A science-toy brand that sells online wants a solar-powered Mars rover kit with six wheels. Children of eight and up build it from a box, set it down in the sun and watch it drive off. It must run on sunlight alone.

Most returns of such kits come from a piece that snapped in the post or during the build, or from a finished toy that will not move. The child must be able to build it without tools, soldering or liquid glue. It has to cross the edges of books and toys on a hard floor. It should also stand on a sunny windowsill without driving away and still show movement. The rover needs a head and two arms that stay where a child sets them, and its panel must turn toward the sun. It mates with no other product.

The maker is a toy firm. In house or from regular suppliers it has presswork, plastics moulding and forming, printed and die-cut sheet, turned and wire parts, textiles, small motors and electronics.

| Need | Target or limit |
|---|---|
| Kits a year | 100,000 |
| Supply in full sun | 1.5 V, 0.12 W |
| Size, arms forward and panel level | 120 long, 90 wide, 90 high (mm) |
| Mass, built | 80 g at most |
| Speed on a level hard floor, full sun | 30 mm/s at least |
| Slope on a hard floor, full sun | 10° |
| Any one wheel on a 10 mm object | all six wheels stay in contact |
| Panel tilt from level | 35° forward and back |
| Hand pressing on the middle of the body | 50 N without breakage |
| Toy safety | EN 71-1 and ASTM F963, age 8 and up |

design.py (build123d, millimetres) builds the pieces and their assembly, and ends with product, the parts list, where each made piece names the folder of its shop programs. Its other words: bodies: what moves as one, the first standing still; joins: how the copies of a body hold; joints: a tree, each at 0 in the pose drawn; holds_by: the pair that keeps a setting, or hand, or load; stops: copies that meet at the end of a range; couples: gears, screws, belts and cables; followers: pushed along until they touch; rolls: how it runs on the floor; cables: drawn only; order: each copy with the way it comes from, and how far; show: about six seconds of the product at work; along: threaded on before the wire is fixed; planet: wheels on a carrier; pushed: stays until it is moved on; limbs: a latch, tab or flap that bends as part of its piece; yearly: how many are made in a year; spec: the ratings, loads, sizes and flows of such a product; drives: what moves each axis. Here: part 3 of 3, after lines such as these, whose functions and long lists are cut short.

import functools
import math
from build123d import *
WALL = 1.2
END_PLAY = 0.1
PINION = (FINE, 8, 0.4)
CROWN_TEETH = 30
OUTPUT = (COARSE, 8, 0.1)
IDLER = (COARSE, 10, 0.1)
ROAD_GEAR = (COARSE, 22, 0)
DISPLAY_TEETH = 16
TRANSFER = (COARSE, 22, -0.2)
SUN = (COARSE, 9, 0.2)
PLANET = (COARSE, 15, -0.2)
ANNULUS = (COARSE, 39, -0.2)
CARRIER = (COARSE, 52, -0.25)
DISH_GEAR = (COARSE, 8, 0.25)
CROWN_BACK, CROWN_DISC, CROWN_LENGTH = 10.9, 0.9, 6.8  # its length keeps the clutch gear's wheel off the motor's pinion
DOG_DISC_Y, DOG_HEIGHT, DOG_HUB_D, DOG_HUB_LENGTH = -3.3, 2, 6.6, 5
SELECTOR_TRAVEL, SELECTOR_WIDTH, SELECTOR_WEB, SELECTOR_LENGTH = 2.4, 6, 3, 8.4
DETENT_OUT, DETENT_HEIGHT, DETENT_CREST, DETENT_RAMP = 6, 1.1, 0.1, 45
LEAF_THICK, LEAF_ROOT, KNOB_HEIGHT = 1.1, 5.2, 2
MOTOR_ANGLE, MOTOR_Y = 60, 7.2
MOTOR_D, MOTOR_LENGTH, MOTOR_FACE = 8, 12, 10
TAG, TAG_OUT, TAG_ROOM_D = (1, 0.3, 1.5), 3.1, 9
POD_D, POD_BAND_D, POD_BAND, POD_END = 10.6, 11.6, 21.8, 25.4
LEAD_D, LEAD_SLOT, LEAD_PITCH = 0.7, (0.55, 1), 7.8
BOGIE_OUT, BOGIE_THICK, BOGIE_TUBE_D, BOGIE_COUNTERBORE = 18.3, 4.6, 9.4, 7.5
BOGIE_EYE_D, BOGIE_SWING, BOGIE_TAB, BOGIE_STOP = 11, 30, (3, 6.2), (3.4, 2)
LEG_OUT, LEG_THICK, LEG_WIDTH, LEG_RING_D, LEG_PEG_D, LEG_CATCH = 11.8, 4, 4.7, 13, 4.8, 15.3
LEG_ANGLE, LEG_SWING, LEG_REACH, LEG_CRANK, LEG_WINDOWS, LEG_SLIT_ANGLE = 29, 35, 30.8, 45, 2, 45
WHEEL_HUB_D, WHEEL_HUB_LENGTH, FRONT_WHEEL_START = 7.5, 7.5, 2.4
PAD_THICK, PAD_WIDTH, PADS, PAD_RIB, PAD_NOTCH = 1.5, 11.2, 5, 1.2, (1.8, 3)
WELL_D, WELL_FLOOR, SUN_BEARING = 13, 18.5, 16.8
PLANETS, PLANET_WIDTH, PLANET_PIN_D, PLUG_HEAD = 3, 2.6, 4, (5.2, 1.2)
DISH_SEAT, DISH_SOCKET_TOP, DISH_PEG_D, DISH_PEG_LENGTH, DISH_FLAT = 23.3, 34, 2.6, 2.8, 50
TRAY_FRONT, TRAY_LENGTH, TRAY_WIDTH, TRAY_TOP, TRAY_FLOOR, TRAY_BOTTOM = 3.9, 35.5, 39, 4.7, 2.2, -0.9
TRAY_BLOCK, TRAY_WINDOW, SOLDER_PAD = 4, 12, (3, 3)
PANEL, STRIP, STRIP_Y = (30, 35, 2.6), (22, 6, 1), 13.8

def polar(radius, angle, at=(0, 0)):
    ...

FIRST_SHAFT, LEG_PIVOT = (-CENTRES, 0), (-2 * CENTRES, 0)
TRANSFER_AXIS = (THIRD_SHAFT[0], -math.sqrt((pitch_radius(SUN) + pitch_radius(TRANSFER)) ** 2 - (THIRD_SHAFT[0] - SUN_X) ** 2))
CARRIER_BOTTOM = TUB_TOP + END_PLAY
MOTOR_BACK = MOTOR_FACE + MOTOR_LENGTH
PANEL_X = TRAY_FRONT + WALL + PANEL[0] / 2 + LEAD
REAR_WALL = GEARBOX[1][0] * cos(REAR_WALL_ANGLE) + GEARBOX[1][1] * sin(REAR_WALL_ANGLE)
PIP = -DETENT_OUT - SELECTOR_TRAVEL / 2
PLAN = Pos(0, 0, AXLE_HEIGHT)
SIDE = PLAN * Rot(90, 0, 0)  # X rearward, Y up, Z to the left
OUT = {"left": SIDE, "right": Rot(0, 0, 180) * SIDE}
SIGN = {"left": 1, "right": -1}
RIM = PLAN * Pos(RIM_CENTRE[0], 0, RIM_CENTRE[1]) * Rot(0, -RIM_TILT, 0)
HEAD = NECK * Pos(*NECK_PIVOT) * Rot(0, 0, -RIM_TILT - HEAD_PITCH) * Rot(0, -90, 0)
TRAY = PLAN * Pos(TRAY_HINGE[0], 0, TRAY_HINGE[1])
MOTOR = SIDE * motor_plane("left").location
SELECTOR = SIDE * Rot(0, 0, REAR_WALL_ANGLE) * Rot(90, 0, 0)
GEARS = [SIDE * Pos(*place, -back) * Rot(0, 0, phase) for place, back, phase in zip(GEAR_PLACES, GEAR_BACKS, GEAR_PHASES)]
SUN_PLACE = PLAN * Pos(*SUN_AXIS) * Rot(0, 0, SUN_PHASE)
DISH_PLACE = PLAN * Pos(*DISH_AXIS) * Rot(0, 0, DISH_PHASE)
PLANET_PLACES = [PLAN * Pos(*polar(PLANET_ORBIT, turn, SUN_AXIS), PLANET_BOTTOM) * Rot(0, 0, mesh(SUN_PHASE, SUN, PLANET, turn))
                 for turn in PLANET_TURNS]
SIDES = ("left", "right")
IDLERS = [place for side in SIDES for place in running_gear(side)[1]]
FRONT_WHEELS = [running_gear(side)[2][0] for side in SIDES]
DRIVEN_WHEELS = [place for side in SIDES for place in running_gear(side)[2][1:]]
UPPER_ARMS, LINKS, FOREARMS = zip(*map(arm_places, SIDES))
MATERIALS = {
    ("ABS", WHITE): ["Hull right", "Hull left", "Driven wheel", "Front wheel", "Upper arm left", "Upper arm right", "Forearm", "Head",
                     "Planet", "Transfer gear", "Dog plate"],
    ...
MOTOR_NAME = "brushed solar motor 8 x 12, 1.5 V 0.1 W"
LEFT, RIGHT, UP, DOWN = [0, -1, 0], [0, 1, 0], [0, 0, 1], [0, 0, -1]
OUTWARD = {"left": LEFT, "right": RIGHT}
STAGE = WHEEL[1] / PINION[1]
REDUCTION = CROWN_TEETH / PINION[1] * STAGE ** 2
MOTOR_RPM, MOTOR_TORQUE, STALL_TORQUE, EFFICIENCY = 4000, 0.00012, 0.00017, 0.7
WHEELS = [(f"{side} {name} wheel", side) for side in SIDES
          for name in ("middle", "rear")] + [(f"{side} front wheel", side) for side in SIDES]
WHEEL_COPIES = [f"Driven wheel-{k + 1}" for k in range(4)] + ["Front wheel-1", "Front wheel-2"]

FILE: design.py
WHEEL_PLACES = DRIVEN_WHEELS + FRONT_WHEELS
IDLER_NAMES = [f"{side} {name} idler" for side in SIDES for name in ("front", "rear")]
GEAR_NAMES = ["first gear", "clutch gear", "third gear", "fourth gear"]
SHOULDER_RANGE = {"left": [-59, 165], "right": [-32, 179]}
ROLL_RANGE = {"left": {}, "right": {"range": [-101, 155]}}
BEND_RANGE = {"left": {}, "right": {"range": [-190, 81]}}
NOD_RANGE, TRAY_RANGE = [-111, 22], [-42, 46]


def point(place, x=0, y=0, z=0):
    return [round(v, 3) for v in (place * Pos(x, y, z)).position]


def way(place, x=0, y=0, z=1):
    return [round(v, 5) for v in (place * Pos(x, y, z)).position - place.position]


def hinge(name, on, place, axis=LEFT, **more):
    return {"name": name, "type": "hinge", "on": on, "moves": name, "at": point(place), "axis": axis, **more}


def pads(k):
    return [f"Tread pad-{PADS * k + n + 1}" for n in range(PADS)]


def put(copies, direction=None, travel=20):
    step = {"put": [copies] if isinstance(copies, str) else copies}
    return {**step, "from": direction, "travel": travel} if direction else step


def group(name, steps, direction, travel):
    return [{"group": name, "steps": steps}, put("@" + name, direction, travel)]


def wheel_steps(k):
    turns = [360 * (n + 0.5) / PADS for n in range(PADS)]
    steps = [put(WHEEL_COPIES[k])] + [put(copy, way(WHEEL_PLACES[k], *polar(1, turn), 0), 8) for copy, turn in zip(pads(k), turns)]
    return group(WHEELS[k][0], steps, OUTWARD[WHEELS[k][1]], 15)


def lead(turn, colour):
    """From a pad of the panel through its notch in the tray, round a slack loop, and through its slot in the pod to a tag of the motor."""
    down, slot, depth = way(MOTOR, z=-1), -turn * LEAD_PITCH / 2, LEAD_D / 2 - LEAD_SLOT[1]
    notch, across = PANEL_X + TRAY_WINDOW / 2 + 2, turn * SOLDER_PAD[1]
    return {"d": LEAD_D, "finish": colour + " plastic", "through": [
        ["tray", point(TRAY, PANEL_X + SOLDER_PAD[0], across, TRAY_FLOOR + STRIP[2] - 0.5), [1, 0, -0.2]],
        ["tray", point(TRAY, notch, across, TRAY_FLOOR - WALL), [0.8, 0, -1]],
        ["frame", point(PLAN, 35.5, MOTOR_Y + turn, 18), DOWN],
        ["frame", point(PLAN, 30.5, MOTOR_Y + 3 + turn, 9), [-1, 0, 0]],
        ["frame", point(PLAN, 25, MOTOR_Y + 2.5 + turn, 16), UP],
        ["frame", point(MOTOR, depth - 0.6 - turn * 0.6, slot + 3, POD_END + 3.8), way(MOTOR, 0, -1, 0)],
        ["frame", point(MOTOR, depth, slot, POD_END + 0.8), down],
        ["frame", point(MOTOR, depth, slot, POD_END - WALL), down],
        ["frame", point(MOTOR, -TAG[0] / 2, -turn * (TAG_OUT + (TAG[1] + LEAD_D) / 2), MOTOR_BACK + 0.4), down]]}


product = {
    "name": "Solar Mars rover kit",
    "yearly": 100000,
    "pieces": {
        **{name: {"folder": name.lower().replace(" ", "_"), "material": material, "finish": finish}
           for (material, finish), names in MATERIALS.items() for name in names},
        "Motor can": {"bought": MOTOR_NAME, "finish": "nickel", "material": "mild steel S235", "grams": 2.7},
        "Motor shaft": {"bought": MOTOR_NAME, "finish": "steel", "material": "stainless steel 420", "grams": 0.1},
        "Solar panel": {"bought": "solar panel 30 x 35, 1.5 V 80 mA", "finish": "#0d0f18 plastic", "material": "FR4", "grams": 3.8},
    },
    "bodies": {
        "frame": ["Hull right-1", "Hull left-1", "Medium shaft-1", "Medium shaft-2", "Long shaft-1", "Motor can-1", "Deck-1", "Dome-1",
                  "Neck-1", "Shaft cap-2"],
        "rotor": ["Motor shaft-1", "Motor pinion-1"],
        "crown gear": ["Crown gear-1"],
        "first gear": ["Compound gear-1"],
        "clutch gear": ["Compound gear-2", "Dog plate-1"],
        "third gear": ["Compound gear-3"],
        "fourth gear": ["Compound gear-4", "Display crown-1"],
        "axle": ["Hex axle-1", "Axle collar-1", "Output pinion-1", "Output pinion-2"],
        "dog disc": ["Dog disc-1"],
        "selector": ["Selector-1"],
        **{f"{side} bogie": [f"Bogie-{k + 1}"] for k, side in enumerate(SIDES)},
        **{f"{side} leg": [f"Leg {side}-1"] for side in SIDES},
        **{name: [f"Idler-{k + 1}", f"Idler collar-{k + 1}"] for k, name in enumerate(IDLER_NAMES)},
        **{name: [WHEEL_COPIES[k], *pads(k)] for k, (name, _) in enumerate(WHEELS)},
        "transfer gear": ["Transfer gear-1"],
        "sun": ["Sun-1", "Short shaft-1", "Shaft cap-1", "Spinner-1"],
        "carrier": ["Carrier-1", *[f"Planet plug-{k + 1}" for k in range(PLANETS)]],
        **{f"planet {k + 1}": [f"Planet-{k + 1}"] for k in range(PLANETS)},
        "dish": ["Dish pinion-1", "Dish-1"],
        "head": ["Head-1", "Eye-1", "Eye-2"],
        **{f"{side} shoulder": [f"Upper arm {side}-1"] for side in SIDES},
        **{f"{side} elbow roll": [f"Elbow link-{k + 1}"] for k, side in enumerate(SIDES)},
        **{f"{side} elbow": [f"Forearm-{k + 1}"] for k, side in enumerate(SIDES)},
        "tray": ["Tray-1", "Panel strip-1", "Panel strip-2", "Solar panel-1"],
    },
    "joins": [
        # The motor's can is squeezed between the two halves of its pod, not pushed into one of them
        *[[copy, "Hull right-1", "press"]
          for copy in ("Medium shaft-1", "Medium shaft-2", "Long shaft-1", "Hull left-1", "Dome-1", "Deck-1", "Motor can-1")],
        ["Hull left-1", "Hull right-1", "snap"], ["Dome-1", "Hull left-1", "press"],
        ["Neck-1", "Dome-1", "snap"],
        ["Motor pinion-1", "Motor shaft-1", "press"], ["Dog plate-1", "Compound gear-2", "press"],
        ["Display crown-1", "Compound gear-4", "press"],
        *[[copy, "Hex axle-1", "press"] for copy in ("Output pinion-1", "Output pinion-2")],
        *[[f"Idler collar-{k + 1}", f"Idler-{k + 1}", "press"] for k in range(4)],
        *[[copy, WHEEL_COPIES[k], "glue"] for k in range(6) for copy in pads(k)],
        *[[copy, "Short shaft-1", "press"] for copy in ("Sun-1", "Shaft cap-1", "Spinner-1")], ["Shaft cap-2", "Deck-1", "press"],
        *[[f"Planet plug-{k + 1}", "Carrier-1", "press"] for k in range(PLANETS)],
        ["Dish-1", "Dish pinion-1", "press"], ["Eye-1", "Head-1", "press"], ["Eye-2", "Head-1", "press"],
        *[[f"Panel strip-{k + 1}", copy, "glue"] for k in range(2) for copy in ("Tray-1", "Solar panel-1")],
        *[[f"Bogie-{k + 1}", f"Hull {side}-1", "snap"] for k, side in enumerate(SIDES)],
        *[[f"{piece} {side}-1", f"Hull {side}-1", "snap"] for side in SIDES for piece in ("Leg", "Upper arm")],
        *[[WHEEL_COPIES[k], f"Bogie-{k // 2 + 1}", "snap"] for k in range(4)],
        *[[f"Front wheel-{k + 1}", f"Leg {side}-1", "snap"] for k, side in enumerate(SIDES)],
        *[[f"Elbow link-{k + 1}", copy, "snap"] for k, side in enumerate(SIDES) for copy in (f"Upper arm {side}-1", f"Forearm-{k + 1}")],
        ["Head-1", "Neck-1", "snap"],
    ],
    "joints": [
        hinge("axle", "frame", SIDE),
        hinge("rotor", "frame", MOTOR * Pos(0, 0, MOTOR_FACE), way(MOTOR)),
        hinge("crown gear", "frame", SIDE * Pos(0, 0, -CROWN_BACK)),
        *[hinge(name, "frame", place) for name, place in zip(GEAR_NAMES, GEARS)],
        {"name": "selector", "type": "slide", "on": "frame", "moves": "selector", "at": point(SELECTOR, REAR_WALL), "axis": LEFT,
         "range": [0, SELECTOR_TRAVEL], "holds_by": ["Selector-1", "Hull right-1"]},
        {"name": "dog disc", "type": "slide", "on": "axle", "moves": "dog disc", "at": point(SIDE, z=-DOG_DISC_Y), "axis": LEFT,
         "range": [0, SELECTOR_TRAVEL]},
        # Bogies and legs follow the ground under the rover's weight, and hang at their stops when it is picked up
        *[hinge(f"{side} bogie", "frame", OUT[side] * Pos(0, 0, BOGIE_OUT), range=[-BOGIE_SWING, BOGIE_SWING], lifted=True,
                holds_by="load") for side in SIDES],
        *[hinge(f"{side} leg", "frame", SIDE * Pos(*LEG_PIVOT, SIGN[side] * LEG_CATCH), range=[0, LEG_SWING], lifted=True, holds_by="load")
          for side in SIDES],
        *[hinge(name, f"{SIDES[k // 2]} bogie", IDLERS[k]) for k, name in enumerate(IDLER_NAMES)],
        *[hinge(name, f"{side} {'bogie' if k < 4 else 'leg'}", WHEEL_PLACES[k] * Pos(0, 0, WHEEL_HUB_LENGTH / 2))
          for k, (name, side) in enumerate(WHEELS)],
        hinge("transfer gear", "frame", PLAN * Pos(*TRANSFER_AXIS, WELL_FLOOR), UP),
        hinge("sun", "frame", SUN_PLACE * Pos(0, 0, WELL_FLOOR), UP),
        hinge("carrier", "frame", SUN_PLACE * Pos(0, 0, CARRIER_BOTTOM), UP),
        *[hinge(f"planet {k + 1}", "carrier", place, UP) for k, place in enumerate(PLANET_PLACES)],
        hinge("dish", "frame", DISH_PLACE * Pos(0, 0, DISH_SEAT), UP),
        hinge("head", "frame", HEAD, RIGHT, range=NOD_RANGE, holds_by=["Head-1", "Neck-1"]),
        hinge("tray", "frame", TRAY, range=TRAY_RANGE, holds_by=["Tray-1", "Hull left-1"]),
        *[hinge(f"{side} shoulder", "frame", UPPER_ARMS[k], RIGHT, range=SHOULDER_RANGE[side],
                holds_by=[f"Upper arm {side}-1", f"Hull {side}-1"]) for k, side in enumerate(SIDES)],
        *[hinge(f"{side} elbow roll", f"{side} shoulder", LINKS[k], way(LINKS[k]), **ROLL_RANGE[side],
                holds_by=[f"Elbow link-{k + 1}", f"Upper arm {side}-1"]) for k, side in enumerate(SIDES)],
        *[hinge(f"{side} elbow", f"{side} elbow roll", FOREARMS[k], way(LINKS[k], 1, 0, 0), **BEND_RANGE[side],
                holds_by=[f"Forearm-{k + 1}", f"Elbow link-{k + 1}"]) for k, side in enumerate(SIDES)],
    ],
    "stops": [
        {"joint": "selector", "at": 0, "between": ["Selector-1", "Hull right-1"]},
        {"joint": "selector", "at": SELECTOR_TRAVEL, "between": ["Selector-1", "Hull left-1"]},
        *[{"joint": f"{side} bogie", "at": at, "between": [f"Bogie-{k + 1}", f"Hull {side}-1"]} for k, side in enumerate(SIDES)
          for at in (-BOGIE_SWING, BOGIE_SWING)],
        *[{"joint": f"{side} leg", "at": at, "between": [f"Leg {side}-1", f"Hull {side}-1"]} for side in SIDES for at in (0, LEG_SWING)],
    ],
    "couples": [
        # The drive runs the other way, from the rotor. The dogs pass it on only with the selector at 0: at its other end the axle is
        # free and the display runs on
        {"follows": "clutch gear", "drive": "axle", "ratio": 1, "between": ["Dog plate-1", "Dog disc-1"]},
        {"follows": "first gear", "drive": "clutch gear", "ratio": -STAGE, "between": ["Compound gear-1", "Compound gear-2"]},
        {"follows": "crown gear", "drive": "first gear", "ratio": -STAGE, "between": ["Crown gear-1", "Compound gear-1"]},
        {"follows": "rotor", "drive": "crown gear", "ratio": CROWN_TEETH / PINION[1], "between": ["Motor pinion-1", "Crown gear-1"]},
        {"follows": "third gear", "drive": "first gear", "ratio": -1 / STAGE, "between": ["Compound gear-3", "Compound gear-1"]},
        {"follows": "fourth gear", "drive": "third gear", "ratio": -1 / STAGE, "between": ["Compound gear-4", "Compound gear-3"]},
        {"follows": "transfer gear", "drive": "fourth gear", "ratio": DISPLAY_TEETH / TRANSFER[1],
         "between": ["Transfer gear-1", "Display crown-1"]},
        {"follows": "sun", "drive": "transfer gear", "ratio": -TRANSFER[1] / SUN[1], "between": ["Sun-1", "Transfer gear-1"]},
        # The sun drives the carrier through all three planets, which roll in the deck's ring
        {"follows": "carrier", "drive": "sun", "ratio": SUN[1] / (SUN[1] + ANNULUS[1]), "between": ["Planet-1", "Sun-1"], "planet": True},
        *[{"follows": f"planet {k + 1}", "drive": "carrier", "ratio": -ANNULUS[1] / PLANET[1], "between": [f"Planet-{k + 1}", "Deck-1"],
           "planet": True} for k in range(PLANETS)],
        {"follows": "dish", "drive": "carrier", "ratio": -CARRIER[1] / DISH_GEAR[1], "between": ["Dish pinion-1", "Carrier-1"]},
        # The idlers ride on the bogies: they follow the axle's turn less the bogie's, and roll round the pinion as it rocks
        *[{"follows": name, "drive": "axle", "ratio": -OUTPUT[1] / IDLER[1], "between": [f"Idler-{k + 1}", f"Output pinion-{k // 2 + 1}"]}
          for k, name in enumerate(IDLER_NAMES)],
        *[{"follows": WHEELS[k][0], "drive": name, "ratio": -IDLER[1] / ROAD_GEAR[1], "between": [WHEEL_COPIES[k], f"Idler-{k + 1}"]}
          for k, name in enumerate(IDLER_NAMES)],
    ],
    "limbs": [{"name": "selector leaf", "of": "Selector-1", "range": [0, 5.5], "axis": way(SELECTOR),
               "box": [[REAR_WALL, PIP - SELECTOR_TRAVEL, -SELECTOR_WIDTH], [REAR_WALL + 3, LEAF_ROOT - 0.1, SELECTOR_WIDTH]],
               "at": point(SELECTOR, REAR_WALL + DETENT_HEIGHT + END_PLAY + LEAF_THICK / 2, LEAF_ROOT - 0.1)}],
    "followers": [{"joint": "dog disc", "between": ["Dog disc-1", "Selector-1"], "pushed": True},
                  {"joint": "selector leaf", "between": ["selector leaf", "Hull right-1"], "toward": -1}],
    # The motor turns the display too; its rating is given at the axle, behind three stages and the clutch
    "drives": [{"joint": "axle", "by": ["Motor can-1", "Motor shaft-1"], "rated": round(MOTOR_TORQUE * REDUCTION * EFFICIENCY, 4),
                "peak": round(STALL_TORQUE * REDUCTION * EFFICIENCY, 4), "speed": round(MOTOR_RPM * 6 / REDUCTION)}],
    # All four wheels of the bogies drive
    "rolls": {"along": [-1, 0, 0], "wheels": [[name, *pads(k)] for k, (name, _) in enumerate(WHEELS)], "driven_by": WHEELS[1][0]},
    # One rail: the panel, 1.5 V and 80 mA in full sun, straight to the motor by the red and the black lead; shade stops it.
    "cables": [lead(1, "red"), lead(-1, "black")],

    "order": [
        put("Hull right-1"),
        put(["Medium shaft-1", "Medium shaft-2", "Long shaft-1"], LEFT, 30),
        put("Hex axle-1", LEFT, 55),
        put("Crown gear-1", LEFT, 40),
        # Motor, leads and panel come as one wired unit, and the motor is first passed down through the tray's window
        *group("motor", [put(["Motor can-1", "Motor shaft-1"]), put("Motor pinion-1", way(MOTOR, z=-1), 5)], LEFT, 25),
        put("Compound gear-1", LEFT, 25),
        put("Compound gear-3", LEFT, 25),
        *group("clutch gear", [put("Compound gear-2"), put("Dog plate-1", LEFT, 8)], LEFT, 35),
        *group("fourth gear", [put("Compound gear-4"), put("Display crown-1", LEFT, 8)], LEFT, 20),
        put("Axle collar-1", LEFT, 30),
        *group("clutch", [put("Dog disc-1"), put("Selector-1", way(SELECTOR, 1, 0, 0), 12)], LEFT, 30),
        *group("deck", [
            put("Deck-1"),
            put("Dish pinion-1", UP, 8),
            *group("carrier", [put("Carrier-1"), put([f"Planet-{k + 1}" for k in range(PLANETS)], DOWN, 5),
                               put([f"Planet plug-{k + 1}" for k in range(PLANETS)], DOWN, 6)], UP, 15),
            *group("sun", [put("Spinner-1"), put("Short shaft-1", DOWN, 10), put("Sun-1", DOWN, 12)], UP, 20),
            put("Transfer gear-1", DOWN, 10),
            put(["Shaft cap-1", "Shaft cap-2"], DOWN, 5)], LEFT, 50),
        *group("tray", [put("Tray-1"), put(["Panel strip-1", "Panel strip-2"], UP, 8), put("Solar panel-1", UP, 8)], LEFT, 30),
        put("Hull left-1", LEFT, 40),
        *[put(f"Leg {side}-1", OUTWARD[side], 10) for side in SIDES],
        *[step for k, side in enumerate(SIDES) for step in group(f"{side} bogie", [
            put(f"Bogie-{k + 1}"), put([f"Idler-{2 * k + n}" for n in (1, 2)], OUTWARD[side], 10),
            put([f"Idler collar-{2 * k + n}" for n in (1, 2)], OUTWARD[SIDES[1 - k]], 6)], OUTWARD[side], 20)],
        *[step for k in range(6) for step in wheel_steps(k)],
        # The pinions are squeezed home together, one against the other, so that the axle loads nothing inside
        *[put(f"Output pinion-{k + 1}", OUTWARD[side], 20) for k, side in enumerate(SIDES)],
        put("Dome-1", way(RIM), 20),
        put("Dish-1", UP, 15),
        put("Neck-1", way(RIM), 10),
        *group("head", [put("Head-1"), put(["Eye-1", "Eye-2"], way(HEAD), 6)], way(HEAD, 0, 1, 0), 10),
        *[step for k, side in enumerate(SIDES) for step in group(f"{side} arm", [
            put(f"Upper arm {side}-1"), put(f"Elbow link-{k + 1}", way(LINKS[k], 1, 0, 0), 8),
            put(f"Forearm-{k + 1}", way(FOREARMS[k]), 8)], OUTWARD[side], 15)],
    ],
    "show": [
        {"move": {"tray": 20, "head": -15}, "seconds": 1},
        {"move": {"axle": 720, "left shoulder": 40, "right shoulder": 50, "right elbow": -30}, "seconds": 2, "steady": True},
        {"move": {"axle": 1440, "left shoulder": 0, "right shoulder": 10, "left elbow": 35, "left elbow roll": 30, "right elbow roll": -40,
                  "head": 10}, "seconds": 2, "steady": True},
        {"move": {"tray": 0, "head": 0, "right shoulder": 0, "left elbow": 0, "right elbow": 0, "left elbow roll": 0,
                  "right elbow roll": 0, "selector": SELECTOR_TRAVEL}, "seconds": 1},
    ],
    "spec": {"grams": 65, "volts": 1.5, "watts": 0.12},
}
